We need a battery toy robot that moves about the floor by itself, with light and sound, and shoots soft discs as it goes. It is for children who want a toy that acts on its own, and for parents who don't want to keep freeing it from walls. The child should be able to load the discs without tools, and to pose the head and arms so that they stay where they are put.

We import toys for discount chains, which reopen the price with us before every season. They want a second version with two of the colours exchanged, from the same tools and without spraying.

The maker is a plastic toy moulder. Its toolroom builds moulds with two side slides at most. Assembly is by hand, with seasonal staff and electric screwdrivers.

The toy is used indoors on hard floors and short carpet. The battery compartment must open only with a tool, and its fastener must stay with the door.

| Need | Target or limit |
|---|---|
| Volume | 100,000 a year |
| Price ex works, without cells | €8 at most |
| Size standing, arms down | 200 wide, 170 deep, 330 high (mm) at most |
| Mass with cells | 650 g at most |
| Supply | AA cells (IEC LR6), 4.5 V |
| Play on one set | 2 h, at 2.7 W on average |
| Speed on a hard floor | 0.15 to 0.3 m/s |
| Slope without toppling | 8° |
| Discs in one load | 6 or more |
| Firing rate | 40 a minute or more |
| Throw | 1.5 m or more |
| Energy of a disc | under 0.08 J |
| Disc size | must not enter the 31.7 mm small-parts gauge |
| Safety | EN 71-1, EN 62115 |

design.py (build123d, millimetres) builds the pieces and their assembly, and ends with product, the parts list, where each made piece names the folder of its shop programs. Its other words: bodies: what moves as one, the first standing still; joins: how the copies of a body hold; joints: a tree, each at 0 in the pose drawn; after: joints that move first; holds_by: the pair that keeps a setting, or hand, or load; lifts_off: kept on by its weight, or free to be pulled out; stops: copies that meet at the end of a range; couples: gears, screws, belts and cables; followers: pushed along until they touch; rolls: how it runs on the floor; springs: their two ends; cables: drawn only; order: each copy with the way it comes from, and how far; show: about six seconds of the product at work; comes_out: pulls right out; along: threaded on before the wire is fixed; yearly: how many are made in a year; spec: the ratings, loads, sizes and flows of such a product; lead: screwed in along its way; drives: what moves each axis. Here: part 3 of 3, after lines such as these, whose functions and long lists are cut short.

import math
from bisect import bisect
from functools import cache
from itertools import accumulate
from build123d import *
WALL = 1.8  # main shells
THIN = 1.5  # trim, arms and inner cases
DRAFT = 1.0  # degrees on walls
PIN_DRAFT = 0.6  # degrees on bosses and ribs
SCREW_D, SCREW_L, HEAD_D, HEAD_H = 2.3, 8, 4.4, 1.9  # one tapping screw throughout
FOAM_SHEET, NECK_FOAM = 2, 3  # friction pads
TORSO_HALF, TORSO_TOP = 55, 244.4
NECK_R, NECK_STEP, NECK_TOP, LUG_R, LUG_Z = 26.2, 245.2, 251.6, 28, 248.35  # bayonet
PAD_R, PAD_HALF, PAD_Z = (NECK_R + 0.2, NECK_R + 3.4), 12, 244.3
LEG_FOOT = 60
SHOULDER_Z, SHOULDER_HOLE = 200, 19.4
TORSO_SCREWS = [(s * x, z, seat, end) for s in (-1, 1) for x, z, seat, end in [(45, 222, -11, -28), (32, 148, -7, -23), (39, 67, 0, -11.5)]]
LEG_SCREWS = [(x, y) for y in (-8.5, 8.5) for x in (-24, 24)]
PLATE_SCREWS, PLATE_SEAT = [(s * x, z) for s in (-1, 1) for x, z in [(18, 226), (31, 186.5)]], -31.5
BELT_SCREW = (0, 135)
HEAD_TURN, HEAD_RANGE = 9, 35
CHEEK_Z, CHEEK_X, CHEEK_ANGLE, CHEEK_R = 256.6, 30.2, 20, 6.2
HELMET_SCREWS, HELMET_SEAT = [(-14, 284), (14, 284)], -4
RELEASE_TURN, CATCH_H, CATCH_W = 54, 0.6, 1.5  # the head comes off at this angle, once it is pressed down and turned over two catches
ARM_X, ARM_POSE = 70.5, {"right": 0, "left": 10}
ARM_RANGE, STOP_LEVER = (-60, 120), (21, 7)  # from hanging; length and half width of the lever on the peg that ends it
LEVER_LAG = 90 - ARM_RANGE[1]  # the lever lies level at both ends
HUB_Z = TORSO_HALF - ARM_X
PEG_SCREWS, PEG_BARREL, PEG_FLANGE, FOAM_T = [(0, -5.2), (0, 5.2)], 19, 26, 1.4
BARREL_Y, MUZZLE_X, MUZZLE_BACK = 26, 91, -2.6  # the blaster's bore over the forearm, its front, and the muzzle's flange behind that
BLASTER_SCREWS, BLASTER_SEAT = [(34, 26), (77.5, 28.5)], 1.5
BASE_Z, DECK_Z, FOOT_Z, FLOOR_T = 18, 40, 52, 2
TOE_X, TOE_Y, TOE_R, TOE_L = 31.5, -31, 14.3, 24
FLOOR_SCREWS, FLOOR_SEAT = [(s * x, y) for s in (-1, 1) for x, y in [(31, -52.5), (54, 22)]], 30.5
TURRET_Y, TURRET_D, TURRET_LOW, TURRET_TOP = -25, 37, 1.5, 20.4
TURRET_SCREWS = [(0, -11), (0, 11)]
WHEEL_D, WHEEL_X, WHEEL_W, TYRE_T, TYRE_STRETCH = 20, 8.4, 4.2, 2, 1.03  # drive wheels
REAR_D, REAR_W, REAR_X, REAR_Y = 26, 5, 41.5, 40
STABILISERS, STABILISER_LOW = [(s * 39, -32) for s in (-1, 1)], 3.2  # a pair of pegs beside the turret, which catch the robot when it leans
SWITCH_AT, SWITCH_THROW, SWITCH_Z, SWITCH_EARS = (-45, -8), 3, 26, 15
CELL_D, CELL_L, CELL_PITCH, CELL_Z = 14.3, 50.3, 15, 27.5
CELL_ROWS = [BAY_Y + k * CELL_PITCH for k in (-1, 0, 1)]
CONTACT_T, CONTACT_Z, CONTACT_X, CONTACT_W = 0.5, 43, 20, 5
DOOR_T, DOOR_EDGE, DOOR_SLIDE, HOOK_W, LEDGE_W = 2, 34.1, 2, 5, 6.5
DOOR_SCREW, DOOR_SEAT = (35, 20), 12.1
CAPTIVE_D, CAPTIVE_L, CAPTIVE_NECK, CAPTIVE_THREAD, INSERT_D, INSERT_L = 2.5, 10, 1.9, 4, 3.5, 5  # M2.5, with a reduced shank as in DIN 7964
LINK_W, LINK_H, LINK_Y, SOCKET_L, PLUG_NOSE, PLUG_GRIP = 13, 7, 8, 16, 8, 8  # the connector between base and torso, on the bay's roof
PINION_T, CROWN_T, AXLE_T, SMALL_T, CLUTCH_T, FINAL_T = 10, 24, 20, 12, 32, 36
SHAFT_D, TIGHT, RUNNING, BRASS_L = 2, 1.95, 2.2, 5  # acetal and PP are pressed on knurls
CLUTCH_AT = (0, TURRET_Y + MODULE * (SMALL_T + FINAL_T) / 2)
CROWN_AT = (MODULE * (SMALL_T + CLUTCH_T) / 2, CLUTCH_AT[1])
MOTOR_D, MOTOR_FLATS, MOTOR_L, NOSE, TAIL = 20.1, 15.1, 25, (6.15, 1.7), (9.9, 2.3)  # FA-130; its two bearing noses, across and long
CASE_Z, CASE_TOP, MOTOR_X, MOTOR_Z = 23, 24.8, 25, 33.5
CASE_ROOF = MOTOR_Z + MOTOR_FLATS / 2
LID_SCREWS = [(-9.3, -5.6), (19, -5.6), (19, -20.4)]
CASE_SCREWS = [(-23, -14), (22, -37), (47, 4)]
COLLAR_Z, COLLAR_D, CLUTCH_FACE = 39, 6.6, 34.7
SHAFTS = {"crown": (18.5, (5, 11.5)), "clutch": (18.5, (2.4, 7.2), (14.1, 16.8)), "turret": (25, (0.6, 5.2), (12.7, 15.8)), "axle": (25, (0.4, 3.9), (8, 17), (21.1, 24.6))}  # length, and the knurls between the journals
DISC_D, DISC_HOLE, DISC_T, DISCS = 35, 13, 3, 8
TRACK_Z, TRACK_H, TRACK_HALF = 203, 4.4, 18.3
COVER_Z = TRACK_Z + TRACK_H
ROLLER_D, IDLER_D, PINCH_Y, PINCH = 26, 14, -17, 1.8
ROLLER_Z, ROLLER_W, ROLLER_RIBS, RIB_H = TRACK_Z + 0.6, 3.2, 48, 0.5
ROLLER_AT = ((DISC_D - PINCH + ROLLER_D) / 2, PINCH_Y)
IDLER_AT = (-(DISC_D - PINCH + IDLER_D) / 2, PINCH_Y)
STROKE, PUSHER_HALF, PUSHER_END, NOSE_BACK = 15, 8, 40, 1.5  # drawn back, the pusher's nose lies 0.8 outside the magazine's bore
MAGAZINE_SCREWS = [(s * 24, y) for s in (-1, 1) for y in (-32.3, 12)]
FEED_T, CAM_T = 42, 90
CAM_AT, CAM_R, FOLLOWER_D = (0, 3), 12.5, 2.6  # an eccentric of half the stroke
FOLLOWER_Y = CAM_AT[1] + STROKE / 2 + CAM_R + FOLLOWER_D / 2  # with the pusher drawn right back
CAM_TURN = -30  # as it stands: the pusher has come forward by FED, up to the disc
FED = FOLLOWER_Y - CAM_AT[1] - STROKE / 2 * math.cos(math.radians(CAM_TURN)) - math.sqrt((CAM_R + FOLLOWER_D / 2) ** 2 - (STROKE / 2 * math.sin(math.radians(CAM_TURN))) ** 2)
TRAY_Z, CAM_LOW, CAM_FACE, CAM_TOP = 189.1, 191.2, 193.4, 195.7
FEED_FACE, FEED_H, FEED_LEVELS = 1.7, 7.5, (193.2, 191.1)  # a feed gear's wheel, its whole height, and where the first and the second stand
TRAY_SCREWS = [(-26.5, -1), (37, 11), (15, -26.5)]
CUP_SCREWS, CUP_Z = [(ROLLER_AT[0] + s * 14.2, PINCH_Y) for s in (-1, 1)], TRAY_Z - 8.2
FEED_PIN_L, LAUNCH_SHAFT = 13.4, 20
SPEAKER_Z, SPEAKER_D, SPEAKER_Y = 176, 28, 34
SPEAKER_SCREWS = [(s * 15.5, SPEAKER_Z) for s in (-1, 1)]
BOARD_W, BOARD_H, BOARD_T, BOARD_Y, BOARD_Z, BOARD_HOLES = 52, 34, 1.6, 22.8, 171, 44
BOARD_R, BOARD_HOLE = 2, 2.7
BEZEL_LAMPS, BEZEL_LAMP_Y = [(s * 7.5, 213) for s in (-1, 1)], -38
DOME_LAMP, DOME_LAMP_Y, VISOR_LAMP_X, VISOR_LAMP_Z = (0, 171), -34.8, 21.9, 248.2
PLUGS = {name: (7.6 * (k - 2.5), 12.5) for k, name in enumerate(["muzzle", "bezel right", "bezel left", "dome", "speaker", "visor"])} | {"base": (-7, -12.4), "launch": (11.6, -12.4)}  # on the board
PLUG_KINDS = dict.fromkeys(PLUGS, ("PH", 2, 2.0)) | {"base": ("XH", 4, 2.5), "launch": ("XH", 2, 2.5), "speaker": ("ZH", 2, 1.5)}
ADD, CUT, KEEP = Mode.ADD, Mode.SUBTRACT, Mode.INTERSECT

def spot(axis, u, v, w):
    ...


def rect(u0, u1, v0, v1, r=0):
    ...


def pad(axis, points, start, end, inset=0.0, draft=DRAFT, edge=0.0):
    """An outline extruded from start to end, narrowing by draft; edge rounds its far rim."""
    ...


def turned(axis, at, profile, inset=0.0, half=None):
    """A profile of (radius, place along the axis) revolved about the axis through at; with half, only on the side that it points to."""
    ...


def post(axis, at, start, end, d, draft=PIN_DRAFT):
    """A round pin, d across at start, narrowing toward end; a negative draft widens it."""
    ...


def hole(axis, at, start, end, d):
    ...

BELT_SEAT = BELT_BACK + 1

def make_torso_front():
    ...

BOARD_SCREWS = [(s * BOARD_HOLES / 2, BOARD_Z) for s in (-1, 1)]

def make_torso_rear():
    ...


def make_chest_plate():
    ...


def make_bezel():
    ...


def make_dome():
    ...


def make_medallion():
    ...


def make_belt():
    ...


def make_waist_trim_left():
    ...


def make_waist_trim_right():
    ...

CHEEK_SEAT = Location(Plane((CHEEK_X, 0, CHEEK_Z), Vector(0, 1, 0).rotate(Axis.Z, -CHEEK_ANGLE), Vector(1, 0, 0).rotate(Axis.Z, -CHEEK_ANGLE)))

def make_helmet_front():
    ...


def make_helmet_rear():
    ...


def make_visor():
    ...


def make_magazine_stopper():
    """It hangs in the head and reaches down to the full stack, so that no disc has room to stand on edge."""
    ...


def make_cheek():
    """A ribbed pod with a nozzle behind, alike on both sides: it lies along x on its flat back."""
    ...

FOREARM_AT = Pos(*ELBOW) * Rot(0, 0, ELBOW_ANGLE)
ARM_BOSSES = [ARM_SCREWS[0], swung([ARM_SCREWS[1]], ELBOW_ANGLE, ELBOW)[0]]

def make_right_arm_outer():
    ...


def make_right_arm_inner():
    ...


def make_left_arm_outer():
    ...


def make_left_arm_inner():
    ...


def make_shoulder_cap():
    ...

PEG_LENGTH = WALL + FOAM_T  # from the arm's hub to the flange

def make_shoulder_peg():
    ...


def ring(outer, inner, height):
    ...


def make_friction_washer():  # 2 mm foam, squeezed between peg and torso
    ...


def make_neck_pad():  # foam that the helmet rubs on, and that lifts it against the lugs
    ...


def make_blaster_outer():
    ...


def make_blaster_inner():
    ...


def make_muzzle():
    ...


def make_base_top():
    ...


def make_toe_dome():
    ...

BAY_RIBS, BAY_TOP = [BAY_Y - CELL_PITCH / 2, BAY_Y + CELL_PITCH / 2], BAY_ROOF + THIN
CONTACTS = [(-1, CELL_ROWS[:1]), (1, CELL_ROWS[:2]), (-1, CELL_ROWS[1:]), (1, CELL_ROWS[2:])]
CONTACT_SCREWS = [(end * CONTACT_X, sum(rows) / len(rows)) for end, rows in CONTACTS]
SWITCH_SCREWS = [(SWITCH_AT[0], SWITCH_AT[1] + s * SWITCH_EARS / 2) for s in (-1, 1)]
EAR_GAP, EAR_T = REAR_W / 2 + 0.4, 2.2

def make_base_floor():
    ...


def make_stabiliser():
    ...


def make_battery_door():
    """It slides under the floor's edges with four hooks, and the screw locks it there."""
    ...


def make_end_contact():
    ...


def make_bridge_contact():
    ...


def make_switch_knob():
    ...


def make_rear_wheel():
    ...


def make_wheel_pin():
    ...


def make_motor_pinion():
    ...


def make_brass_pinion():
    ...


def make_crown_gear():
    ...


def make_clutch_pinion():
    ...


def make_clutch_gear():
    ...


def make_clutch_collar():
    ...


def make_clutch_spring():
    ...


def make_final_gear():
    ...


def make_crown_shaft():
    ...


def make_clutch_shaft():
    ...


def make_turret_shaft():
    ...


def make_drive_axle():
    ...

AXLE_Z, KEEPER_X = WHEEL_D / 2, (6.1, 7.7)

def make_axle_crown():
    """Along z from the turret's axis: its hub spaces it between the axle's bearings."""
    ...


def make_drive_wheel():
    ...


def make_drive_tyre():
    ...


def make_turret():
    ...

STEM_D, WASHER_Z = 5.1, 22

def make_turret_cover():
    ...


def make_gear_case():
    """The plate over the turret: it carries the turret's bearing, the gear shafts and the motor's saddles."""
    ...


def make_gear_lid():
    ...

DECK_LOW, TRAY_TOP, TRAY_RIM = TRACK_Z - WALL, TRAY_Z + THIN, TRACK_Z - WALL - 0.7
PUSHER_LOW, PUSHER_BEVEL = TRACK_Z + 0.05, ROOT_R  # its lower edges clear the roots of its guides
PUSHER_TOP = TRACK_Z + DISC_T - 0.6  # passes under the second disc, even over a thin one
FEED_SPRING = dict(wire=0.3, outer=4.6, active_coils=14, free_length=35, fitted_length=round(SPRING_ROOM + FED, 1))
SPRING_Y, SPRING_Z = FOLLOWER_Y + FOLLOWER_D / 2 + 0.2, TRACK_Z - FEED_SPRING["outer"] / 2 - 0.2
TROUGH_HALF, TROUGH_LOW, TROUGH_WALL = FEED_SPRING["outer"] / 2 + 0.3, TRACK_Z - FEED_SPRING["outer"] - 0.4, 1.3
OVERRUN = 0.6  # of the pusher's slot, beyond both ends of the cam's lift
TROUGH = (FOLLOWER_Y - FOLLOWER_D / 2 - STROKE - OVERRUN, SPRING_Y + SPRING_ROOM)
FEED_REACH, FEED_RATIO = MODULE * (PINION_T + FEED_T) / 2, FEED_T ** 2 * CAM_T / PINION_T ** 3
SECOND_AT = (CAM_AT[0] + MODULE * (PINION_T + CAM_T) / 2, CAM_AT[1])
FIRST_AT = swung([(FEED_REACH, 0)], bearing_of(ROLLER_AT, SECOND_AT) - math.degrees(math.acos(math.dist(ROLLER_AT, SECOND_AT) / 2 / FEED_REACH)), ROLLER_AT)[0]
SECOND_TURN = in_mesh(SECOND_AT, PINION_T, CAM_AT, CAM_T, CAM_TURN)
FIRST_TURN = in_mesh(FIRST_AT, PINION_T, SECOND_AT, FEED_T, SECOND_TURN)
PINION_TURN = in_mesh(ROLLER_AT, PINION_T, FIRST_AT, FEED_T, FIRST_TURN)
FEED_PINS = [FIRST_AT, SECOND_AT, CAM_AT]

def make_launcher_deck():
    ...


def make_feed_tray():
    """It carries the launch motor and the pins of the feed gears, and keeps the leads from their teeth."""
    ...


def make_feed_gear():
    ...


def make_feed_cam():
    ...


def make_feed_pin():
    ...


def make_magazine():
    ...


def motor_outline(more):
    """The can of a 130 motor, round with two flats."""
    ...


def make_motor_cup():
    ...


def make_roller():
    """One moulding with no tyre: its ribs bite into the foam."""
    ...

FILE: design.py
@cache
def make_idler():
    r = IDLER_D / 2
    with BuildPart() as idler:
        add(turned("z", (0, 0), [(2, 0), (r, 0), (r - 0.04, 3.8), (r - 1.2, 3.8), (r - 1.3, 1.3), (3.3, 1.3), (3.2, 3.8), (2.04, 3.8)]))
    return idler.solid()


@cache
def make_pusher():
    seat = TROUGH_HALF - 0.3
    with BuildPart() as pusher:
        add([pad("z", rect(-PUSHER_HALF, PUSHER_HALF, 12, PUSHER_END), PUSHER_LOW + PUSHER_BEVEL, end, draft=lean) for end, lean in ((PUSHER_TOP, DRAFT), (PUSHER_LOW, 45))])
        add(hole("z", (0, NOSE_BACK), 200, 210, DISC_D + 0.2), mode=CUT)  # the nose fits the disc
        add(pad("z", rect(-seat, seat, FOLLOWER_Y - 0.6, SPRING_Y), TRACK_Z + 0.5, TROUGH_LOW + 0.3, draft=PIN_DRAFT))  # the spring's seat
        add(post("z", (0, FOLLOWER_Y), CAM_FACE + 0.5, TRACK_Z + 0.5, FOLLOWER_D - 0.04, -PIN_DRAFT))  # follower
    return pusher.solid()


@cache
def make_feed_spring():
    return ring(FEED_SPRING["outer"], FEED_SPRING["outer"] - 2 * FEED_SPRING["wire"], FEED_SPRING["fitted_length"])


@cache
def make_disc():
    return ring(DISC_D, DISC_HOLE, DISC_T)


@cache
def make_board():
    with BuildPart() as board:
        with BuildSketch():
            RectangleRounded(BOARD_W, BOARD_H, BOARD_R)
            with GridLocations(BOARD_HOLES, 0, 2, 1):
                Circle(BOARD_HOLE / 2, mode=CUT)
        extrude(amount=BOARD_T)
    return board.solid()


# ======== Bought parts
@cache
def make_screw():
    with BuildPart() as screw:
        add(turned("z", (0, 0), [(0, -SCREW_L), (0.25, -SCREW_L), (SCREW_D / 2, 1.84 - SCREW_L), (SCREW_D / 2, 0), (HEAD_D / 2, 0), (HEAD_D / 2, 1.1), (1.45, HEAD_H), (0, HEAD_H)]))
        with Locations((0, 0, HEAD_H)):
            Box(2.4, 0.6, 2, mode=CUT)
            Box(0.6, 2.4, 2, mode=CUT)
    return screw.solid()


@cache
def make_door_screw():
    r, neck = CAPTIVE_D / 2, CAPTIVE_NECK / 2
    with BuildPart() as screw:
        add(turned("z", (0, 0), [(0, -CAPTIVE_L), (neck, -CAPTIVE_L), (r, 0.3 - CAPTIVE_L), (r, CAPTIVE_THREAD - CAPTIVE_L), (neck, CAPTIVE_THREAD - CAPTIVE_L), (neck, 0), (2.5, 0), (2.5, 0.9), (1.45, 2.1), (0, 2.1)]))
        with Locations((0, 0, 2.1)):
            Box(2.6, 0.6, 2.2, mode=CUT)
            Box(0.6, 2.6, 2.2, mode=CUT)
    return screw.solid()


@cache
def make_door_insert():
    with BuildPart() as insert:
        add(hole("z", (0, 0), -INSERT_L, 0, INSERT_D))
        add(hole("z", (0, 0), -INSERT_L, 0, CAPTIVE_D), mode=CUT)
    return insert.solid()


def plug_nose():
    """Along y from the socket's back; its cut corner is the key."""
    x, z = LINK_W / 2 - 1, LINK_H - 1
    return pad("y", [(-x, 1), (x, 1), (x, z - 1.5), (x - 1.5, z), (-x, z)], SOCKET_L - PLUG_NOSE, SOCKET_L, draft=0)


@cache
def make_base_socket():
    with BuildPart() as housing:
        add(pad("y", rect(-LINK_W / 2, LINK_W / 2, 0, LINK_H), 0, SOCKET_L, draft=0))
        add(plug_nose(), mode=CUT)
    return housing.solid()


@cache
def make_base_plug():
    with BuildPart() as housing:
        add(pad("y", rect(-LINK_W / 2, LINK_W / 2, 0.5, LINK_H), SOCKET_L, SOCKET_L + PLUG_GRIP, draft=0))
        add(plug_nose())
    return housing.solid()


@cache
def make_motor():  # 130 size: shaft along z, from the front face
    with BuildPart() as motor:
        extrude(motor_outline(0), amount=-MOTOR_L, dir=(0, 0, 1))
        add([hole("z", (0, 0), 0, NOSE[1], NOSE[0]), hole("z", (0, 0), -MOTOR_L - TAIL[1], -MOTOR_L, TAIL[0])])
        add(hole("z", (0, 0), -26, 2, SHAFT_D + 0.06), mode=CUT)
    return motor.solid()


@cache
def make_motor_shaft(length=9.5):
    return hole("z", (0, 0), -25.9, length, SHAFT_D)


@cache
def make_cell():  # IEC LR6
    r = CELL_D / 2
    with BuildPart() as cell:
        add(turned("z", (0, 0), [(0, 0), (r - 0.4, 0), (r, 0.5), (r, 48.6), (r - 0.4, 49.1), (2.55, 49.1), (2.55, CELL_L), (0, CELL_L)]))
    return cell.solid()


def lamp(d, height):
    with BuildPart() as led:
        add(turned("z", (0, 0), [(0, 0), (d / 2 + 0.4, 0), (d / 2 + 0.4, 1), (d / 2, 1), (d / 2, height, d / 2 - 0.05), (0, height)]))
        Box(3, 0.5, 4, align=(Align.CENTER, Align.CENTER, Align.MAX))
    return led.solid()


@cache
def make_small_lamp():
    return lamp(3, 5.16)


@cache
def make_large_lamp():
    return lamp(5, 8.6)


@cache
def make_speaker():
    r = SPEAKER_D / 2
    with BuildPart() as speaker:
        add(turned("z", (0, 0), [(0, -1.2), (r - 1.6, -0.4), (r - 1.5, 0), (r, 0), (r, -2), (r - 2.5, -2), (8, -3.4), (8, -5.5), (0, -5.5)]))
    return speaker.solid()


@cache
def make_switch():  # slide switch with ears 15 apart, lever down
    with BuildPart() as switch:
        add([pad("z", rect(-2.8, 2.8, -9.8, 9.8), 0, 0.5, draft=0), pad("z", rect(-2.8, 2.8, -5.2, 5.2), 0.5, 5.5, draft=0)])
        add([pad("z", rect(-0.7, 0.7, y - 0.25, y + 0.25), 5.5, 8.5, draft=0) for y in (-3, 0, 3)])
        add([hole("z", (0, s * SWITCH_EARS / 2), -1, 1, 2.5) for s in (-1, 1)] + [pad("z", rect(-1.55, 1.55, -1.5 - SWITCH_THROW / 2, 1.5 + SWITCH_THROW / 2), -1, 2.5, draft=0)], mode=CUT)
    return switch.solid()


@cache
def make_switch_lever():
    return pad("z", rect(-1.5, 1.5, -1.5, 1.5), -7, 2.45, draft=0)


@cache
def make_thrust_washer():  # ISO 7089 M5
    return ring(10, 5.3, 1)


def facing(point, way, across=None):
    """The place of a piece whose z points that way."""
    return Location(Plane(origin=point, x_dir=across, z_dir=way))


def screws(axis, spots, level, way):
    """Screws whose heads bear at level and look that way along the axis."""
    return [facing(spot(axis, *at, level), spot(axis, 0, 0, way)) for at in spots]


def arm_place(hand):
    angle = ARM_POSE["left" if hand > 0 else "right"]
    return Pos(hand * ARM_X, 0, SHOULDER_Z) * Rot(-angle, 0, 0) * Location(Plane((0, 0, 0), (0, 0, -1), (-1, 0, 0)))


RIGHT, LEFT, HEAD = arm_place(-1), arm_place(1), Rot(0, 0, HEAD_TURN)
BLASTER, TURRET = RIGHT * FOREARM_AT, Pos(0, TURRET_Y)
OVER = Rot(180, 0, 0)  # turns a right arm's fittings into a left arm's
DRIVE_MOTOR = facing((MOTOR_X, CROWN_AT[1], MOTOR_Z), (-1, 0, 0), (0, 1, 0))
LAUNCH_MOTOR, LINK = Pos(*ROLLER_AT, TRAY_Z), Pos(0, LINK_Y, BAY_TOP)
KNOB = Pos(SWITCH_AT[0], SWITCH_AT[1] + SWITCH_THROW / 2)
PEGS = [arm * Rot(0, 0, LEVER_LAG) * over * Pos(0, 0, HUB_Z) * OVER for arm, over in ((RIGHT, Location()), (LEFT, OVER))]

if __name__ == "__main__":
    screw = make_screw()
    assembly = Compound(children=[
        Location() * make_torso_front(),  # Torso front-1
        Location() * make_torso_rear(),  # Torso rear-1
        *[screws("y", [(x, z)], seat + WALL, 1)[0] * screw for x, z, seat, end in TORSO_SCREWS],  # Torso screw
        Location() * make_chest_plate(),  # Chest plate-1
        *[place * screw for place in screws("y", PLATE_SCREWS, PLATE_SEAT + WALL, 1) + screws("y", [BELT_SCREW], BELT_SEAT + WALL, 1)],  # Trim screw
        Location() * make_bezel(),  # Bezel-1
        Location() * make_dome(),  # Light dome-1
        Location() * make_medallion(),  # Medallion-1
        Location() * make_belt(),  # Belt plate-1
        Location() * make_waist_trim_left(),  # Left waist trim-1
        Location() * make_waist_trim_right(),  # Right waist trim-1
        *[Pos(0, 0, PAD_Z) * Rot(0, 0, turn) * make_neck_pad() for turn in (0, 180)],  # Neck pad
        HEAD * make_helmet_front(),  # Helmet front-1
        HEAD * make_helmet_rear(),  # Helmet rear-1
        *[HEAD * place * screw for place in screws("y", HELMET_SCREWS, HELMET_SEAT + WALL, 1)],  # Helmet screw
        HEAD * make_visor(),  # Visor-1
        HEAD * make_magazine_stopper(),  # Magazine stopper-1
        HEAD * CHEEK_SEAT * make_cheek(),  # Cheek piece-1
        HEAD * facing((-CHEEK_X, 0, CHEEK_Z), Vector(-1, 0, 0).rotate(Axis.Z, CHEEK_ANGLE), Vector(0, 1, 0).rotate(Axis.Z, CHEEK_ANGLE)) * make_cheek(),  # Cheek piece-2
        RIGHT * make_right_arm_outer(),  # Right arm outer-1
        RIGHT * make_right_arm_inner(),  # Right arm inner-1
        LEFT * make_left_arm_outer(),  # Left arm outer-1
        LEFT * make_left_arm_inner(),  # Left arm inner-1
        *[arm * place * screw for arm, s in ((RIGHT, -1), (LEFT, 1)) for place in screws("z", ARM_BOSSES, s * WALL, s)],  # Arm screw
        *[arm * make_shoulder_cap() for arm in (RIGHT, LEFT * OVER)],  # Shoulder cap
        *[peg * make_shoulder_peg() for peg in PEGS],  # Shoulder peg
        *[peg * Pos(0, 0, PEG_LENGTH - FOAM_SHEET) * make_friction_washer() for peg in PEGS],  # Friction washer
        *[peg * place * screw for peg in PEGS for place in screws("z", PEG_SCREWS, WALL, 1)],  # Peg screw
        BLASTER * make_blaster_outer(),  # Blaster outer-1
        BLASTER * make_blaster_inner(),  # Blaster inner-1
        *[BLASTER * place * screw for place in screws("z", BLASTER_SCREWS, BLASTER_SEAT + WALL, 1)],  # Blaster screw
        BLASTER * facing((MUZZLE_X, BARREL_Y, 0), (1, 0, 0), (0, 1, 0)) * make_muzzle(),  # Muzzle-1
        BLASTER * facing((MUZZLE_X - 3.6, BARREL_Y, 0), (1, 0, 0), (0, 0, 1)) * make_small_lamp(),  # Muzzle lamp-1
        Location() * make_base_top(),  # Base top-1
        *[place * screw for place in screws("z", LEG_SCREWS, LEG_FOOT - WALL, -1)],  # Leg screw
        *[Pos(s * TOE_X, TOE_Y, FOOT_Z) * make_toe_dome() for s in (-1, 1)],  # Toe dome
        Location() * make_base_floor(),  # Base floor-1
        *[place * screw for place in screws("z", FLOOR_SCREWS, FLOOR_SEAT - WALL, -1)],  # Floor screw
        *[Pos(*at) * make_stabiliser() for at in STABILISERS],  # Stabiliser
        Location() * make_battery_door(),  # Battery door-1
        screws("z", [DOOR_SCREW], DOOR_SEAT, -1)[0] * make_door_screw(),  # Door screw-1
        screws("z", [DOOR_SCREW], BASE_Z, -1)[0] * make_door_insert(),  # Door insert-1
        LINK * make_base_socket(),  # Base socket-1
        LINK * make_base_plug(),  # Base plug-1
        *[facing((-s * CELL_L / 2, y, CELL_Z), (s, 0, 0)) * make_cell() for s, y in zip((-1, 1, -1), CELL_ROWS)],  # Cell

        *[Pos(*CONTACT_SCREWS[k], CONTACT_Z) * Rot(0, 0, 90 - 90 * CONTACTS[k][0]) * make_end_contact() for k in (0, 3)],  # End contact
        *[Pos(*CONTACT_SCREWS[k], CONTACT_Z) * Rot(0, 0, 90 - 90 * CONTACTS[k][0]) * make_bridge_contact() for k in (1, 2)],  # Bridge contact
        *[place * screw for place in screws("z", CONTACT_SCREWS, CONTACT_Z + CONTACT_T, 1)],  # Contact screw
        Pos(*SWITCH_AT, SWITCH_Z) * make_switch(),  # Switch-1
        KNOB * Pos(0, 0, SWITCH_Z) * make_switch_lever(),  # Switch lever-1
        KNOB * make_switch_knob(),  # Switch knob-1
        *[place * screw for place in screws("z", SWITCH_SCREWS, SWITCH_Z + 0.5, 1)],  # Switch screw
        *[facing((s * REAR_X, REAR_Y, REAR_D / 2), (s, 0, 0)) * make_rear_wheel() for s in (-1, 1)],  # Rear wheel
        *[facing((s * (REAR_X + EAR_GAP + EAR_T), REAR_Y, REAR_D / 2), (s, 0, 0)) * make_wheel_pin() for s in (-1, 1)],  # Wheel pin
        TURRET * make_turret(),  # Turret-1
        TURRET * make_turret_cover(),  # Turret cover-1
        *[TURRET * place * screw for place in screws("z", TURRET_SCREWS, AXLE_Z - WALL, -1)],  # Turret screw
        TURRET * Pos(0, 0, WASHER_Z) * make_thrust_washer(),  # Thrust washer-1
        TURRET * facing((-SHAFTS["axle"][0] / 2, 0, AXLE_Z), (1, 0, 0)) * make_drive_axle(),  # Drive axle-1
        TURRET * facing((0, 0, AXLE_Z), (-1, 0, 0), (0, 0, 1)) * make_axle_crown(),  # Axle crown-1
        *[TURRET * facing((s * WHEEL_X, 0, AXLE_Z), (s, 0, 0)) * make_drive_wheel() for s in (-1, 1)],  # Drive wheel
        *[TURRET * facing((s * (WHEEL_X + 0.9), 0, AXLE_Z), (s, 0, 0)) * make_drive_tyre() for s in (-1, 1)],  # Drive tyre
        TURRET * Pos(0, 0, 13.2) * make_turret_shaft(),  # Turret shaft-1
        TURRET * Pos(0, 0, 13.6) * make_brass_pinion(),  # Brass pinion-1
        TURRET * make_final_gear(),  # Final gear-1
        Location() * make_gear_case(),  # Gear case-1
        *[place * screw for place in screws("z", CASE_SCREWS, BASE_Z, -1)],  # Case screw
        Location() * make_gear_lid(),  # Gear lid-1
        *[place * screw for place in screws("z", LID_SCREWS, CASE_ROOF + THIN, 1)],  # Lid screw
        Pos(*CLUTCH_AT, CASE_Z + 0.5) * make_clutch_shaft(),  # Clutch shaft-1
        Pos(*CLUTCH_AT) * make_clutch_pinion(),  # Clutch pinion-1
        Pos(*CLUTCH_AT) * make_clutch_gear(),  # Clutch gear-1
        Pos(*CLUTCH_AT, CLUTCH_FACE) * make_clutch_spring(),  # Clutch spring-1
        Pos(*CLUTCH_AT) * make_clutch_collar(),  # Clutch collar-1
        Pos(*CROWN_AT, CASE_Z + 0.5) * make_crown_shaft(),  # Crown shaft-1
        Pos(*CROWN_AT) * make_crown_gear(),  # Crown gear-1
        DRIVE_MOTOR * make_motor(),  # Drive motor-1
        DRIVE_MOTOR * make_motor_shaft(),  # Drive motor shaft-1
        DRIVE_MOTOR * Pos(0, 0, 5) * Rot(0, 0, 90) * make_motor_pinion(),  # Motor pinion-1
        Location() * make_launcher_deck(),  # Launcher deck-1
        Location() * make_magazine(),  # Magazine-1
        *[place * screw for place in screws("z", MAGAZINE_SCREWS, COVER_Z + THIN, 1)],  # Magazine screw
        LAUNCH_MOTOR * make_motor(),  # Launch motor-1
        LAUNCH_MOTOR * make_motor_shaft(LAUNCH_SHAFT),  # Launch motor shaft-1
        Location() * make_motor_cup(),  # Motor cup-1
        *[place * screw for place in screws("z", CUP_SCREWS, CUP_Z - WALL, -1)],  # Cup screw
        Pos(*ROLLER_AT, DECK_LOW - 5) * Rot(0, 0, PINION_TURN) * make_motor_pinion(),  # Motor pinion-2
        Location() * make_feed_tray(),  # Feed tray-1
        *[place * screw for place in screws("z", TRAY_SCREWS, TRAY_Z, -1)],  # Tray screw
        *[place * make_feed_pin() for place in screws("z", FEED_PINS, TRAY_Z, -1)],  # Feed pin
        *[Pos(*at, level) * Rot(0, 0, turn) * make_feed_gear() for at, level, turn in zip(FEED_PINS, FEED_LEVELS, (FIRST_TURN, SECOND_TURN))],  # Feed gear
        Pos(*CAM_AT) * Rot(0, 0, CAM_TURN) * make_feed_cam(),  # Feed cam-1
        Pos(*ROLLER_AT, ROLLER_Z) * make_roller(),  # Launch roller-1
        Pos(*IDLER_AT, TRACK_Z + 0.35) * make_idler(),  # Idler-1
        Pos(0, -FED) * make_pusher(),  # Pusher-1
        facing((0, SPRING_Y - FED, SPRING_Z), (0, 1, 0)) * make_feed_spring(),  # Feed spring-1
        *[Pos(0, 0, TRACK_Z + k * DISC_T) * make_disc() for k in range(DISCS)],  # Disc
        facing((0, BOARD_Y, BOARD_Z), (0, -1, 0), (1, 0, 0)) * make_board(),  # Board-1
        *[place * screw for place in screws("y", BOARD_SCREWS, BOARD_Y - BOARD_T, -1)],  # Board screw
        facing((0, SPEAKER_Y, SPEAKER_Z), (0, 1, 0)) * make_speaker(),  # Speaker-1
        *[place * screw for place in screws("y", SPEAKER_SCREWS, SPEAKER_Y - 2, -1)],  # Speaker screw
        *[facing(spot("y", *at, BEZEL_LAMP_Y + 1), (0, -1, 0), (1, 0, 0)) * make_small_lamp() for at in BEZEL_LAMPS],  # Bezel lamp
        facing(spot("y", *DOME_LAMP, DOME_LAMP_Y + 1), (0, -1, 0), (1, 0, 0)) * make_large_lamp(),  # Dome lamp-1
        Pos(VISOR_LAMP_X, 0, VISOR_LAMP_Z) * Rot(0, 0, 90) * make_small_lamp(),  # Visor lamp-1
    ])


# ======== The product
WHITE, RED, BLUE, BLACK = "#f5f4f4 plastic", "#e3121a plastic", "#0a5fc2 plastic", "#1c1a19 plastic"
ACETAL, WIRE_STEEL = "acetal (POM)", "cold-heading steel C10C"
MADE = [("ABS", WHITE, ["Torso front", "Torso rear", "Medallion", "Helmet front", "Helmet rear", "Right arm outer", "Right arm inner", "Left arm outer", "Left arm inner", "Shoulder peg", "Base top", "Base floor", "Battery door", "Magazine stopper"]),
        ("ABS", RED, ["Chest plate", "Left waist trim", "Right waist trim", "Cheek piece", "Blaster outer", "Blaster inner"]),
        ("ABS", BLUE, ["Belt plate", "Shoulder cap", "Toe dome"]),
        ("ABS", BLACK, ["Turret", "Stabiliser", "Switch knob", "Launcher deck", "Feed tray", "Magazine", "Motor cup"]), (ACETAL, BLACK, ["Turret cover", "Gear case", "Gear lid"]),
        ("PS", "#0b6db8 tinted plastic", ["Visor", "Muzzle"]), ("PS", "#10217a tinted plastic", ["Bezel"]), ("PS", "#8d858b tinted plastic", ["Light dome"]),
        ("PP", BLACK, ["Rear wheel", "Drive wheel"]), ("rubber NR", "black rubber", ["Drive tyre"]),
        (ACETAL, "#efe9d6 plastic", ["Motor pinion", "Crown gear", "Clutch pinion", "Clutch gear", "Clutch collar", "Final gear", "Axle crown", "Launch roller", "Idler", "Feed gear", "Feed cam", "Pusher"]),
        ("brass C360", "brass", ["Brass pinion"]), (WIRE_STEEL, "nickel", ["Crown shaft", "Clutch shaft", "Turret shaft", "Drive axle", "Wheel pin", "Feed pin"]),
        ("spring steel", "steel", ["Clutch spring", "Feed spring"]), ("phosphor bronze", "nickel", ["End contact", "Bridge contact"]),
        ("foam", "#b5d334 foam", ["Disc"]), ("foam", "black foam", ["Friction washer", "Neck pad"]), ("FR4", "green", ["Board"])]
SCREWS = {"Torso": 6, "Trim": 5, "Helmet": 2, "Arm": 4, "Peg": 4, "Blaster": 2, "Leg": 4, "Floor": 4, "Contact": 4, "Switch": 2, "Turret": 2, "Case": 3, "Lid": 3, "Magazine": 4, "Cup": 2, "Tray": 3, "Board": 2, "Speaker": 2}
MOTOR = "130-size brushed motor 4.5 V, {} rpm, 1 mN m, with knurled shaft {} mm long and 100 nF capacitor"
CONNECTOR = "keyed wire-to-wire connector, 4-way, 2.5 mm pitch, 3 A: {} with leads"
SWITCH = "slide switch SPDT 2 A, ears 15 mm"
PIECES = {name: {"folder": name.lower().replace(" ", "_"), "material": material, "finish": finish} for material, finish, names in MADE for name in names}
PIECES |= {f"{name} screw": {"bought": "TAPPING 2.3x8"} for name in SCREWS}
PIECES |= {f"{name} lamp": {"bought": "LED 3"} for name in ("Muzzle", "Bezel", "Visor")}
PIECES |= {"Dome lamp": {"bought": "LED 5"}, "Cell": {"bought": "CELL AA"}, "Thrust washer": {"bought": "ISO7089 M5"},
           "Drive motor": {"bought": MOTOR.format(8000, 9.5), "finish": "zinc steel", "material": "steel", "grams": 16},
           "Drive motor shaft": {"bought": MOTOR.format(8000, 9.5), "finish": "steel", "material": "steel", "grams": 0.9},
           "Launch motor": {"bought": MOTOR.format(14000, LAUNCH_SHAFT), "finish": "zinc steel", "material": "steel", "grams": 16},
           "Launch motor shaft": {"bought": MOTOR.format(14000, LAUNCH_SHAFT), "finish": "steel", "material": "steel", "grams": 1.1},
           "Door insert": {"bought": "INSERT M2.5x5"},
           "Door screw": {"bought": "captive pan head screw M2.5 x 10, cross recess, reduced shank", "finish": "zinc steel", "material": "steel", "grams": 0.5,
                          "threads": [{"male": True, "d": CAPTIVE_D, "pitch": 0.45, "from": [0, 0, CAPTIVE_THREAD - CAPTIVE_L], "to": [0, 0, -CAPTIVE_L]}]},
           **{f"Base {half}": {"bought": CONNECTOR.format(half), "finish": BLACK, "material": "PA6", "grams": 1} for half in ("socket", "plug")},
           "Speaker": {"bought": "speaker 28 mm, 8 ohm 0.5 W", "finish": "zinc steel", "material": "steel", "grams": 6},
           "Switch": {"bought": SWITCH, "finish": "zinc steel", "material": "steel", "grams": 1},
           "Switch lever": {"bought": SWITCH, "finish": BLACK, "material": "PA6", "grams": 0.1}}
for name in ("End contact", "Bridge contact"):
    PIECES[name]["flexible"] = True


def many(name, first, last):
    return [f"{name}-{k}" for k in range(first, last + 1)]


def ones(*names):
    return [f"{name}-1" for name in names]


def put(copies, way=None, travel=30, **more):
    copies = [copies] if isinstance(copies, str) else copies
    return {"put": copies, **({"from": list(way), "travel": travel} if way else {}), **more}


def turned_by(place, way):
    return tuple((place * Pos(*way)).position - place.position)


def hinge(name, on, moves, at, axis, **more):
    return {"name": name, "type": "hinge", "on": on, "moves": moves, "at": list(at), "axis": list(axis), **more}


def wire(colour, points):
    """One 28 AWG lead through (body, point)."""
    runs = [Vector(b) - Vector(a) for (_, a), (_, b) in zip(points, points[1:])]
    ways = [(a / a.dot(a) + b / b.dot(b)).normalized() for a, b in zip(runs[:1] + runs, runs + runs[-1:])]  # the shorter run steers
    return {"d": 0.9, "finish": f"{colour} plastic", "through": [[body, list(at), list(way)] for (body, at), way in zip(points, ways)]}


def pin_x(name, pin):
    series, ways, pitch = PLUG_KINDS[name]
    return PLUGS[name][0] + pitch * (pin - (ways - 1) / 2)


def plug(name, pin):
    x, z = pin_x(name, pin), BOARD_Z + PLUGS[name][1]
    return [("frame", (x, 9, z)), ("frame", (x, 15, z)), ("frame", (x, BOARD_Y - BOARD_T, z))]


def leads(name, colour, route):
    """Both leads of a part to its plug; route gives the way for pole -1 or 1."""
    return [wire(shade, [p if isinstance(p[0], str) else ("frame", p) for p in route(pole)] + plug(name, (pole + 1) // 2)) for pole, shade in ((-1, colour), (1, "black"))]


def fixed(colour, points):
    return wire(colour, [("frame", p) for p in points])


def slack(name, pole):
    """A loop that hangs in the waist, so that the plug reaches the board while the back is held open."""
    x = PLUGS[name][0] + pole
    return [(x, -17, 166), (x, -15, 150), (x, -9.5, 145), (x, -4, 150), (x, 1, 177)]


def on_arm(place, x, y, z):
    return "right arm", tuple((place * Pos(x, y, z)).position)


def to_socket(pole):
    x, z = 2.5 * (pole - 1.5), BAY_TOP + LINK_H / 2
    return [(x, 1.5, z + 4), (x, LINK_Y - 2.5, z), (x, LINK_Y, z)]


def from_plug(pole):
    """Round a loop that lets the chassis stand 70 away, and up between the legs."""
    x, y, z = 2.5 * (pole - 1.5), LINK_Y + SOCKET_L + PLUG_GRIP, BAY_TOP + LINK_H / 2
    return [(x, y, z), (x, y + 3, z), (x, y + 6, z + 3), (x, y + 2, z + 6), (x - 2, 22, 49), (-20, 17 + x / 2, 52), (-34 + x / 2, 6, 52), (-24, -1 - x / 2, 52), (x - 7, 0, 52), (x, 0, 58), (x, 0, 68), (x, 0, 135)]


UP, DOWN, FRONT, BACK, PLUS_X, MINUS_X = (0, 0, 1), (0, 0, -1), (0, -1, 0), (0, 1, 0), (1, 0, 0), (-1, 0, 0)
FACE, NAPE, BORE = turned_by(HEAD, FRONT), turned_by(HEAD, BACK), turned_by(BLASTER, PLUS_X)
PLUS_AT, MINUS_AT = ((x - math.copysign(4, x), y, CONTACT_Z + CONTACT_T) for x, y in (CONTACT_SCREWS[0], CONTACT_SCREWS[3]))
FED_TURN, FEED_ENDS = (180 + CAM_TURN) * FEED_RATIO, [-OVERRUN - FED, STROKE + OVERRUN - FED]  # of the roller, until the pusher is right forward; the ends of the pusher's slot
RELEASE, PUSH = RELEASE_TURN + HEAD_TURN, 1
SWITCH_PINS = [(SWITCH_AT[0], SWITCH_AT[1] + y, SWITCH_Z + 8.5) for y in (0, -3)]  # the common pin and the front one: pushed forward, the switch is on


def arm_steps(hand, out, k):
    """One arm, k = 1 or 2; out points away from the torso."""
    inward = tuple(-v for v in out)
    return [put(f"{hand} arm outer-1"), *([put("@blaster", inward)] if k == 1 else []), put(f"{hand} arm inner-1", inward), put(many("Arm screw", 2 * k - 1, 2 * k), inward),
            put(f"Shoulder cap-{k}", out, 45), {"group": f"peg {k}", "steps": [put(f"Shoulder peg-{k}"), put(f"Friction washer-{k}", out, 10)]}, put(f"@peg {k}", inward, 15), put(many("Peg screw", 2 * k - 1, 2 * k), inward)]


product = {
    "name": "Disc-shooting toy robot with bump-and-go drive",
    "yearly": 100000,
    "pieces": PIECES,
    "bodies": {
        "frame": ["Torso front-1"],
        "head": ones("Helmet front", "Helmet rear", "Visor", "Magazine stopper") + many("Helmet screw", 1, 2) + many("Cheek piece", 1, 2),
        "right arm": ones("Right arm outer", "Right arm inner", "Shoulder cap", "Shoulder peg", "Friction washer", "Blaster outer", "Blaster inner", "Muzzle", "Muzzle lamp") + many("Arm screw", 1, 2) + many("Peg screw", 1, 2) + many("Blaster screw", 1, 2),
        "left arm": ones("Left arm outer", "Left arm inner") + ["Shoulder cap-2", "Shoulder peg-2", "Friction washer-2"] + many("Arm screw", 3, 4) + many("Peg screw", 3, 4),
        "turret": ones("Turret", "Turret cover") + many("Turret screw", 1, 2),
        "axle": ones("Drive axle", "Axle crown") + many("Drive wheel", 1, 2) + many("Drive tyre", 1, 2),
        "turret shaft": ones("Turret shaft", "Brass pinion", "Final gear"),
        "clutch": ones("Clutch shaft", "Clutch pinion", "Clutch gear", "Clutch spring", "Clutch collar"),  # the gear is loose on the shaft, and rides over the dogs when the drive is jammed
        "crown": ones("Crown shaft", "Crown gear"),
        "drive rotor": ones("Drive motor shaft", "Motor pinion"),
        "right rear wheel": ["Rear wheel-1"],
        "left rear wheel": ["Rear wheel-2"],
        "roller": [*ones("Launch motor shaft", "Launch roller"), "Motor pinion-2"],
        "first feed gear": ["Feed gear-1"],
        "second feed gear": ["Feed gear-2"],
        "cam": ["Feed cam-1"],
        "idler": ["Idler-1"],
        "pusher": ["Pusher-1"],
        "disc": ["Disc-1"],
        "stack": many("Disc", 2, DISCS),
        "switch": ones("Switch lever", "Switch knob"),
    },
    "joins": [
        ["Medallion-1", "Chest plate-1", "glue"], ["Belt plate-1", "Torso front-1", "glue"], ["Left waist trim-1", "Torso front-1", "glue"], ["Right waist trim-1", "Torso front-1", "glue"],
        ["Visor-1", "Helmet front-1", "glue"], ["Muzzle lamp-1", "Muzzle-1", "glue"], ["Shoulder cap-1", "Right arm outer-1", "glue"], ["Shoulder cap-2", "Left arm outer-1", "glue"],
        ["Neck pad-1", "Torso rear-1", "glue"], ["Neck pad-2", "Torso front-1", "glue"],
        *[[lamp_name, "Torso front-1", "glue"] for lamp_name in ones("Dome lamp", "Visor lamp") + many("Bezel lamp", 1, 2)],
        *[join for k in (1, 2) for join in ([f"Cheek piece-{k}", "Helmet front-1", "glue"], [f"Toe dome-{k}", "Base top-1", "glue"], [f"Stabiliser-{k}", "Base floor-1", "glue"], [f"Friction washer-{k}", f"Shoulder peg-{k}", "glue"],
                                           [f"Wheel pin-{k}", "Base floor-1", "press"], [f"Drive wheel-{k}", "Drive axle-1", "press"], [f"Drive tyre-{k}", f"Drive wheel-{k}", "press"])],  # the tyres are stretched on
        *[[*ones(a, b), "press"] for a, b in [("Axle crown", "Drive axle"), ("Brass pinion", "Turret shaft"), ("Final gear", "Turret shaft"), ("Clutch pinion", "Clutch shaft"), ("Clutch collar", "Clutch shaft"),
                                              ("Crown gear", "Crown shaft"), ("Motor pinion", "Drive motor shaft"), ("Launch roller", "Launch motor shaft"), ("Switch knob", "Switch lever"), ("Door insert", "Base floor"), ("Base plug", "Base socket")]],
        ["Motor pinion-2", "Launch motor shaft-1", "press"], *[[pin, "Feed tray-1", "press"] for pin in many("Feed pin", 1, 3)], ["Base socket-1", "Base floor-1", "glue"],
        *[[f"Disc-{k + 1}", f"Disc-{k}", "rests"] for k in range(2, DISCS)],
        *[[cell, "Battery door-1", "rests"] for cell in many("Cell", 1, 3)],  # the contacts pinch them, and the door's ribs keep them in
    ],
    "joints": [
        hinge("neck", "frame", "head", (0, 0, LUG_Z), UP, range=[-HEAD_RANGE - HEAD_TURN, HEAD_RANGE - HEAD_TURN], holds_by=["Neck pad-2", "Helmet front-1"]),
        *[hinge(f"{hand} shoulder", "frame", f"{hand} arm", (s * TORSO_HALF, 0, SHOULDER_Z), MINUS_X, range=[end - ARM_POSE[hand] for end in ARM_RANGE], holds_by=[f"Friction washer-{k}", "Torso front-1"]) for k, s, hand in ((1, -1, "right"), (2, 1, "left"))],
        hinge("swivel", "frame", "turret", (0, TURRET_Y, CASE_TOP), UP),
        hinge("drive axle", "turret", "axle", (0, TURRET_Y, AXLE_Z), PLUS_X),
        hinge("turret shaft", "frame", "turret shaft", (0, TURRET_Y, 30), UP),
        hinge("clutch shaft", "frame", "clutch", (*CLUTCH_AT, 30), UP),
        hinge("crown shaft", "frame", "crown", (*CROWN_AT, 30), UP),
        hinge("drive rotor", "frame", "drive rotor", (MOTOR_X, CROWN_AT[1], MOTOR_Z), PLUS_X),
        *[hinge(f"{hand} rear wheel", "frame", f"{hand} rear wheel", (s * REAR_X, REAR_Y, REAR_D / 2), PLUS_X) for s, hand in ((-1, "right"), (1, "left"))],
        hinge("launch roller", "frame", "roller", (*ROLLER_AT, TRACK_Z), UP),
        hinge("idler", "frame", "idler", (*IDLER_AT, TRACK_Z + 2), UP),
        hinge("first feed gear", "frame", "first feed gear", (*FIRST_AT, CAM_TOP), UP),
        hinge("second feed gear", "frame", "second feed gear", (*SECOND_AT, CAM_TOP), UP),
        hinge("feed cam", "frame", "cam", (*CAM_AT, CAM_FACE), UP),
        {"name": "feed", "type": "slide", "on": "frame", "moves": "pusher", "at": [0, 28, TRACK_Z + 1.5], "axis": list(FRONT), "range": FEED_ENDS},
        # The disc flies free once roller and idler have thrown it by friction, at up to 15 m/s and with less than 0.05 J
        {"name": "shot", "type": "slide", "on": "pusher", "moves": "disc", "at": [0, 0, TRACK_Z + DISC_T / 2], "axis": list(FRONT), "range": [0, 150], "comes_out": True, "after": {"launch roller": FED_TURN}},
        # The discs lie loose, and sink by one after each shot
        {"name": "magazine", "type": "slide", "on": "frame", "moves": "stack", "at": [0, 0, TRACK_Z + DISC_T], "axis": list(UP), "range": [0, 40], "lifts_off": True},
        {"name": "power", "type": "slide", "on": "frame", "moves": "switch", "at": [*SWITCH_AT, SWITCH_Z], "axis": list(FRONT), "range": [0, SWITCH_THROW], "holds_by": ["Switch lever-1", "Switch-1"]},
    ],
    "stops": [{"joint": "neck", "at": s * HEAD_RANGE - HEAD_TURN, "between": ["Helmet front-1", "Torso front-1"]} for s in (-1, 1)]
    + [{"joint": f"{hand} shoulder", "at": end - ARM_POSE[hand], "between": [f"Shoulder peg-{k}", shell]} for k, hand in ((1, "right"), (2, "left")) for end, shell in zip(ARM_RANGE, ones("Torso rear", "Torso front"))]
    + [{"joint": "feed", "at": at, "between": ["Pusher-1", "Launcher deck-1"]} for at in FEED_ENDS]
    + [{"joint": "power", "at": at, "between": ["Switch lever-1", "Switch-1"]} for at in (0, SWITCH_THROW)],
    "couples": [
        # A differential: the turret shaft also turns once with each turn of the swivel
        {"follows": "turret shaft", "drive": "drive axle", "ratio": -AXLE_T / PINION_T, "between": ["Brass pinion-1", "Axle crown-1"]},
        {"follows": "clutch shaft", "drive": "turret shaft", "ratio": -FINAL_T / SMALL_T, "between": ["Clutch pinion-1", "Final gear-1"]},
        {"follows": "crown shaft", "drive": "clutch shaft", "ratio": -CLUTCH_T / SMALL_T, "between": ["Crown gear-1", "Clutch gear-1"]},
        {"follows": "drive rotor", "drive": "crown shaft", "ratio": CROWN_T / PINION_T, "between": ["Motor pinion-1", "Crown gear-1"]},
        {"follows": "first feed gear", "drive": "launch roller", "ratio": -PINION_T / FEED_T, "between": ["Feed gear-1", "Motor pinion-2"]},
        {"follows": "second feed gear", "drive": "first feed gear", "ratio": -PINION_T / FEED_T, "between": ["Feed gear-2", "Feed gear-1"]},
        {"follows": "feed cam", "drive": "second feed gear", "ratio": -PINION_T / CAM_T, "between": ["Feed cam-1", "Feed gear-2"]},
    ],
    "followers": [{"joint": "feed", "between": ["Pusher-1", "Feed cam-1"], "toward": 1}],
    "drives": [
        # The swivel has no motor of its own: this one swings the turret while an obstacle holds the wheels
        {"joint": "drive axle", "by": ["Drive motor-1", "Drive motor shaft-1"], "rated": 0.022, "peak": 0.04, "speed": 1250, "with": "swivel"},
        {"joint": "launch roller", "by": ["Launch motor-1", "Launch motor shaft-1"], "rated": 0.001, "peak": 0.003, "speed": 84000},
    ],
    "rolls": {"along": list(FRONT), "wheels": [["drive axle", "Drive tyre-1"], ["right rear wheel", "Rear wheel-1"], ["left rear wheel", "Rear wheel-2"]], "driven_by": "drive axle"},
    "springs": [{"copy": "Feed spring-1", "from": ["pusher", [0, SPRING_Y - FED, SPRING_Z]], "to": ["frame", [0, TROUGH[1], SPRING_Z]]}],
    # One rail: three AA cells, 4.5 V, 0.4 to 1 A in play, 1.5 A while a motor starts (they start in turn, the launch motor in steps).
    # It runs through the slide switch, which stops everything, and the base connector to pins 1 and 2 of plug "base", the reverse-polarity guard Q5 and the resettable fuse F1.
    # Drive motor: MOSFET Q1, fuse F2, pins 3 and 4 of plug "base", base connector. Launch motor: MOSFET Q2, fuse F3, plug "launch".
    # F2 holds 0.5 A and trips at 1 A: the drive motor takes 0.35 A running, and 1.2 to 1.5 A stalled.
    # F3 holds 0.65 A and trips at 1.3 A: the launch motor takes 0.54 A running, and 1.9 to 2.3 A stalled.
    # Speaker: Q3, plug "speaker". Five lamps: Q4, with a resistor and a plug each.
    # The controller runs the launch motor in volleys, a quarter of the time at most, with sound and lights; the feed is geared to the roller, and needs no trigger.
    "cables": [
        fixed("red", [PLUS_AT, (PLUS_AT[0], PLUS_AT[1] - 4, 44.5), (-22, 0, 47), (-38, -4, 46), (*SWITCH_PINS[0][:2], 38), SWITCH_PINS[0]]),
        fixed("red", [SWITCH_PINS[1], (*SWITCH_PINS[1][:2], 38), (-38, -8, 47), (-14, -3, 48.5), *to_socket(0)]),
        fixed("black", [MINUS_AT, (MINUS_AT[0] - 1, MINUS_AT[1] - 4, 44.3), (11, 28, 45), (10, 8, 47), (4, -3, 49), *to_socket(1)]),
        *[fixed(shade, [(MOTOR_X + MOTOR_L, CROWN_AT[1] + s * 6, MOTOR_Z + 3), (MOTOR_X + MOTOR_L + 1.4, CROWN_AT[1] + s * 6, MOTOR_Z + 6), (MOTOR_X + MOTOR_L + 0.8, CROWN_AT[1] + s * 6, 45), (42, -12 + s * 3, 50), (12, -5 + s, 50), *to_socket(pole)])
          for pole, s, shade in ((2, -1, "orange"), (3, 1, "black"))],
        *[wire(shade, [("frame", p) for p in [*from_plug(pin), (pin_x("base", pin), 4, 153)]] + plug("base", pin)) for pin, shade in enumerate(("red", "black", "orange", "black"))],
        *leads("launch", "yellow", lambda s: [(ROLLER_AT[0] + s * 3.8, PINCH_Y + 5.2, TRAY_Z - MOTOR_L), (ROLLER_AT[0] + s * 3.8, PINCH_Y + 5.2, 160.5), (24 + s * 1.5, -12, 153), (22 + s, -12, 126), (22 + s, -5, 119), (21 + s, 2, 126), (PLUGS["launch"][0] + 1 + s, 4, 153)]),
        *leads("speaker", "white", lambda s: [(8 + s * 1.5, SPEAKER_Y - 2.5, SPEAKER_Z + 6), (11 + s * 1.5, 27, SPEAKER_Z + 6 + s * 0.6), (25, 26, 180 + s * 0.6), (29.5, 20, 179 + s * 0.6), (26, 6, 178 + s * 0.6), (14 + s, 3, 181)]),
        *leads("dome", "green", lambda s: [(s * 1.2, DOME_LAMP_Y + 5, DOME_LAMP[1]), (s * 1.2, DOME_LAMP_Y + 11, DOME_LAMP[1]), *slack("dome", s)]),
        *[lead for name, (x, z) in zip(("bezel right", "bezel left"), BEZEL_LAMPS) for lead in leads(name, "blue", lambda s: [
            (x + s * 1.2, BEZEL_LAMP_Y + 5, z), (x + s * 1.2 - 1.6, BEZEL_LAMP_Y + 9, z + 0.6), (-20, -26, 216 + x / 5 + s * 0.6), (-33, -28.5, 213 + x / 5 + s * 0.6),
            *[(-37.5 + x / 10, -29 + s * 0.6, height) for height in (206, 198)], (-33, -23 + s * 0.6, 184 + x / 5), *slack(name, s)])],
        *leads("visor", "blue", lambda s: [(VISOR_LAMP_X, s * 1.2, VISOR_LAMP_Z - 4), (VISOR_LAMP_X + 0.3, s * 1.2, VISOR_LAMP_Z - 10), (29 + s * 0.6, 18, 222), (32 + s * 0.6, 26, 205), (33 + s * 0.6, 25, 188),
                                           (33 + s * 0.6, 17, 163), (29 + s * 0.6, 8, 156), (22 + s, 2, 163), (19 + s, 2, 177)]),
        *leads("muzzle", "blue", lambda s: [*[on_arm(BLASTER, x, y, s * w) for x, y, w in [(MUZZLE_X - 7.6, BARREL_Y, 1.2), (81, 23.6, 1), (75, 22.4, 0.6), (54, 22, 0.6), (47, 15, 0.6), (43.5, 7.4, 0.6), (38, 5.6, 0.6), (22, 1, 0.6)]],
                                            *[on_arm(RIGHT, x, y + s * 0.6, z) for x, y, z in [(36, 6, 0), (22, 8, 0), (8, 1, -2), (0, 0, -9), (0, 0, HUB_Z), (0, 0, HUB_Z - 4)]], (-45, s * 0.6, 196), (-38, -8 + s * 0.6, 183), *slack("muzzle", s)]),
    ],
    # Lamps, speaker and launch motor come with leads and plugs, which go into the board while the back is held open on their slack.
    # So does the base plug's harness; it hangs out between the legs, passes the base top, and meets its socket before the chassis goes up.
    # The socket's four leads are soldered to switch, contact and drive motor on the open chassis.
    "order": [
        put("Torso front-1"), put("Light dome-1", FRONT), put("Bezel-1", FRONT), put("Chest plate-1", FRONT), put("Medallion-1", FRONT),
        put(ones("Left waist trim", "Right waist trim"), FRONT, 45), put("Belt plate-1", FRONT), put(many("Trim screw", 1, 5), BACK, 45),
        put(["Dome lamp-1", *many("Bezel lamp", 1, 2)], BACK, 45), put("Visor lamp-1", BACK, 10),
        {"group": "launcher", "steps": [
            put("Feed tray-1"), put(many("Feed pin", 1, 3), DOWN), put(ones("Launch motor", "Launch motor shaft"), DOWN), put("Motor cup-1", DOWN), put(many("Cup screw", 1, 2), DOWN),
            put("Motor pinion-2", UP, 20), put("Feed cam-1", UP, 15), put("Feed gear-2", UP, 15), put("Feed gear-1", UP, 15), put("Launcher deck-1", UP), put(many("Tray screw", 1, 3), DOWN, 40),
            put("Launch roller-1", UP, 15), put("Idler-1", UP, 15), put("Feed spring-1", UP, 15), put("Pusher-1", UP, 20),
            put("Magazine-1", UP), put(many("Magazine screw", 1, 4), UP, 50)]},
        put("@launcher", BACK, 60),
        {"group": "blaster", "steps": [
            put("Blaster inner-1"), {"group": "muzzle", "steps": [put("Muzzle-1"), put("Muzzle lamp-1", tuple(-v for v in BORE), 12)]}, put("@muzzle", MINUS_X, 15),
            put("Blaster outer-1", MINUS_X), put(many("Blaster screw", 1, 2), MINUS_X)]},
        {"group": "right arm", "steps": arm_steps("Right", MINUS_X, 1)}, put("@right arm", BACK, 140),
        {"group": "left arm", "steps": arm_steps("Left", PLUS_X, 2)}, put("@left arm", BACK, 140),
        {"group": "back", "steps": [put("Torso rear-1"), put("Speaker-1", FRONT, 55), put(many("Speaker screw", 1, 2), FRONT, 55), put("Board-1", FRONT, 45), put(many("Board screw", 1, 2), FRONT, 45)]},
        put("@back", BACK, 80), put(many("Torso screw", 1, 6), BACK, 65), put("Neck pad-1", BACK, 15), put("Neck pad-2", FRONT, 15),
        {"group": "feet", "steps": [put("Base top-1"), put(many("Toe dome", 1, 2), UP, 20)]}, put("@feet", DOWN, 20), put(many("Leg screw", 1, 4), DOWN, 50),
        {"group": "axle", "steps": [
            put("Drive axle-1"), put("Axle crown-1", PLUS_X), put("Drive wheel-1", MINUS_X, 10), put("Drive wheel-2", PLUS_X, 10), put("Drive tyre-1", MINUS_X, 10), put("Drive tyre-2", PLUS_X, 10)]},
        {"group": "gearbox", "steps": [  # the final gear is pressed on while the shaft's foot is still open to the anvil
            put("Turret cover-1"), {"group": "turret shaft", "steps": [put("Turret shaft-1"), put("Brass pinion-1", DOWN, 10)]}, put("@turret shaft", DOWN, 35),
            put("Thrust washer-1", UP), put("Gear case-1", UP), put("Final gear-1", UP), put("@axle", DOWN), put("Turret-1", DOWN), put(many("Turret screw", 1, 2), DOWN),
            {"group": "crown", "steps": [put("Crown shaft-1"), put("Crown gear-1", DOWN, 15)]}, put("@crown", UP),
            {"group": "clutch", "steps": [put("Clutch shaft-1"), put("Clutch pinion-1", DOWN, 15), put("Clutch gear-1", UP, 15), put("Clutch spring-1", UP, 15), put("Clutch collar-1", UP, 15)]}, put("@clutch", UP),
            {"group": "motor", "steps": [put(ones("Drive motor", "Drive motor shaft")), put("Motor pinion-1", MINUS_X, 10)]}, put("@motor", UP),
            put("Gear lid-1", UP), put(many("Lid screw", 1, 3), UP)]},
        {"group": "chassis", "steps": [
            put("Base floor-1"), put("Door insert-1", DOWN, 15), put(many("Stabiliser", 1, 2), DOWN, 15), put(many("End contact", 1, 2) + many("Bridge contact", 1, 2), UP), put(many("Contact screw", 1, 4), UP),
            put("Switch knob-1", UP), put(ones("Switch", "Switch lever"), UP), put(many("Switch screw", 1, 2), UP),
            put(many("Rear wheel", 1, 2), DOWN), put("Wheel pin-1", MINUS_X), put("Wheel pin-2", PLUS_X), put("@gearbox", UP, 45), put(many("Case screw", 1, 3), DOWN),
            put("Base socket-1", UP, 15), put("Base plug-1", BACK, 15)]},
        put("@chassis", DOWN, 45), put(many("Floor screw", 1, 4), DOWN, 40),
        put(many("Cell", 1, 3), DOWN, 40), {"put": ["Battery door-1"], "path": [[DOOR_SLIDE, 0, 0], [0, 0, -25]]}, put("Door screw-1", DOWN),
        *[put(disc, UP, 60) for disc in many("Disc", 1, DISCS)],
        {"group": "head", "steps": [
            put("Helmet front-1"), put("Visor-1", NAPE, 35), put("Magazine stopper-1", NAPE, 35), put("Helmet rear-1", NAPE, 45), put(many("Helmet screw", 1, 2), NAPE, 40),
            put("Cheek piece-1", turned_by(HEAD * CHEEK_SEAT, UP), 15), put("Cheek piece-2", turned_by(HEAD * Rot(0, 0, CHEEK_ANGLE), MINUS_X), 15)]},
        {"put": ["@head"], "path": [[0, 0, -PUSH], [0, 0, 30]], "lead": 360 * PUSH / RELEASE, "at": [0, 0, LUG_Z]},  # pressed down while it turns over the catches
    ],
    "show": [
        {"move": {"power": SWITCH_THROW}, "light": True, "seconds": 0.4},
        {"move": {"drive axle": 540}, "seconds": 1.3},
        {"move": {"swivel": 180, "right shoulder": 50, "left shoulder": 70, "neck": -35}, "seconds": 1.1},
        {"move": {"swivel": 360, "left shoulder": 20, "neck": 15}, "seconds": 1},
        {"move": {"drive axle": 900, "neck": -HEAD_TURN}, "seconds": 0.9},
        {"move": {"launch roller": FED_TURN}, "seconds": 0.7, "steady": True},
        {"move": {"shot": 150, "idler": -720, "launch roller": FED_TURN + 180 * FEED_RATIO}, "seconds": 0.7, "steady": True},
    ],
    # The mass is an estimate: 490 g and three cells.
    "spec": {"size": [174, None, 300], "grams": 560, "volts": 4.5, "watts": 2.7, "run_hours": 2, "use": "toy"},
}
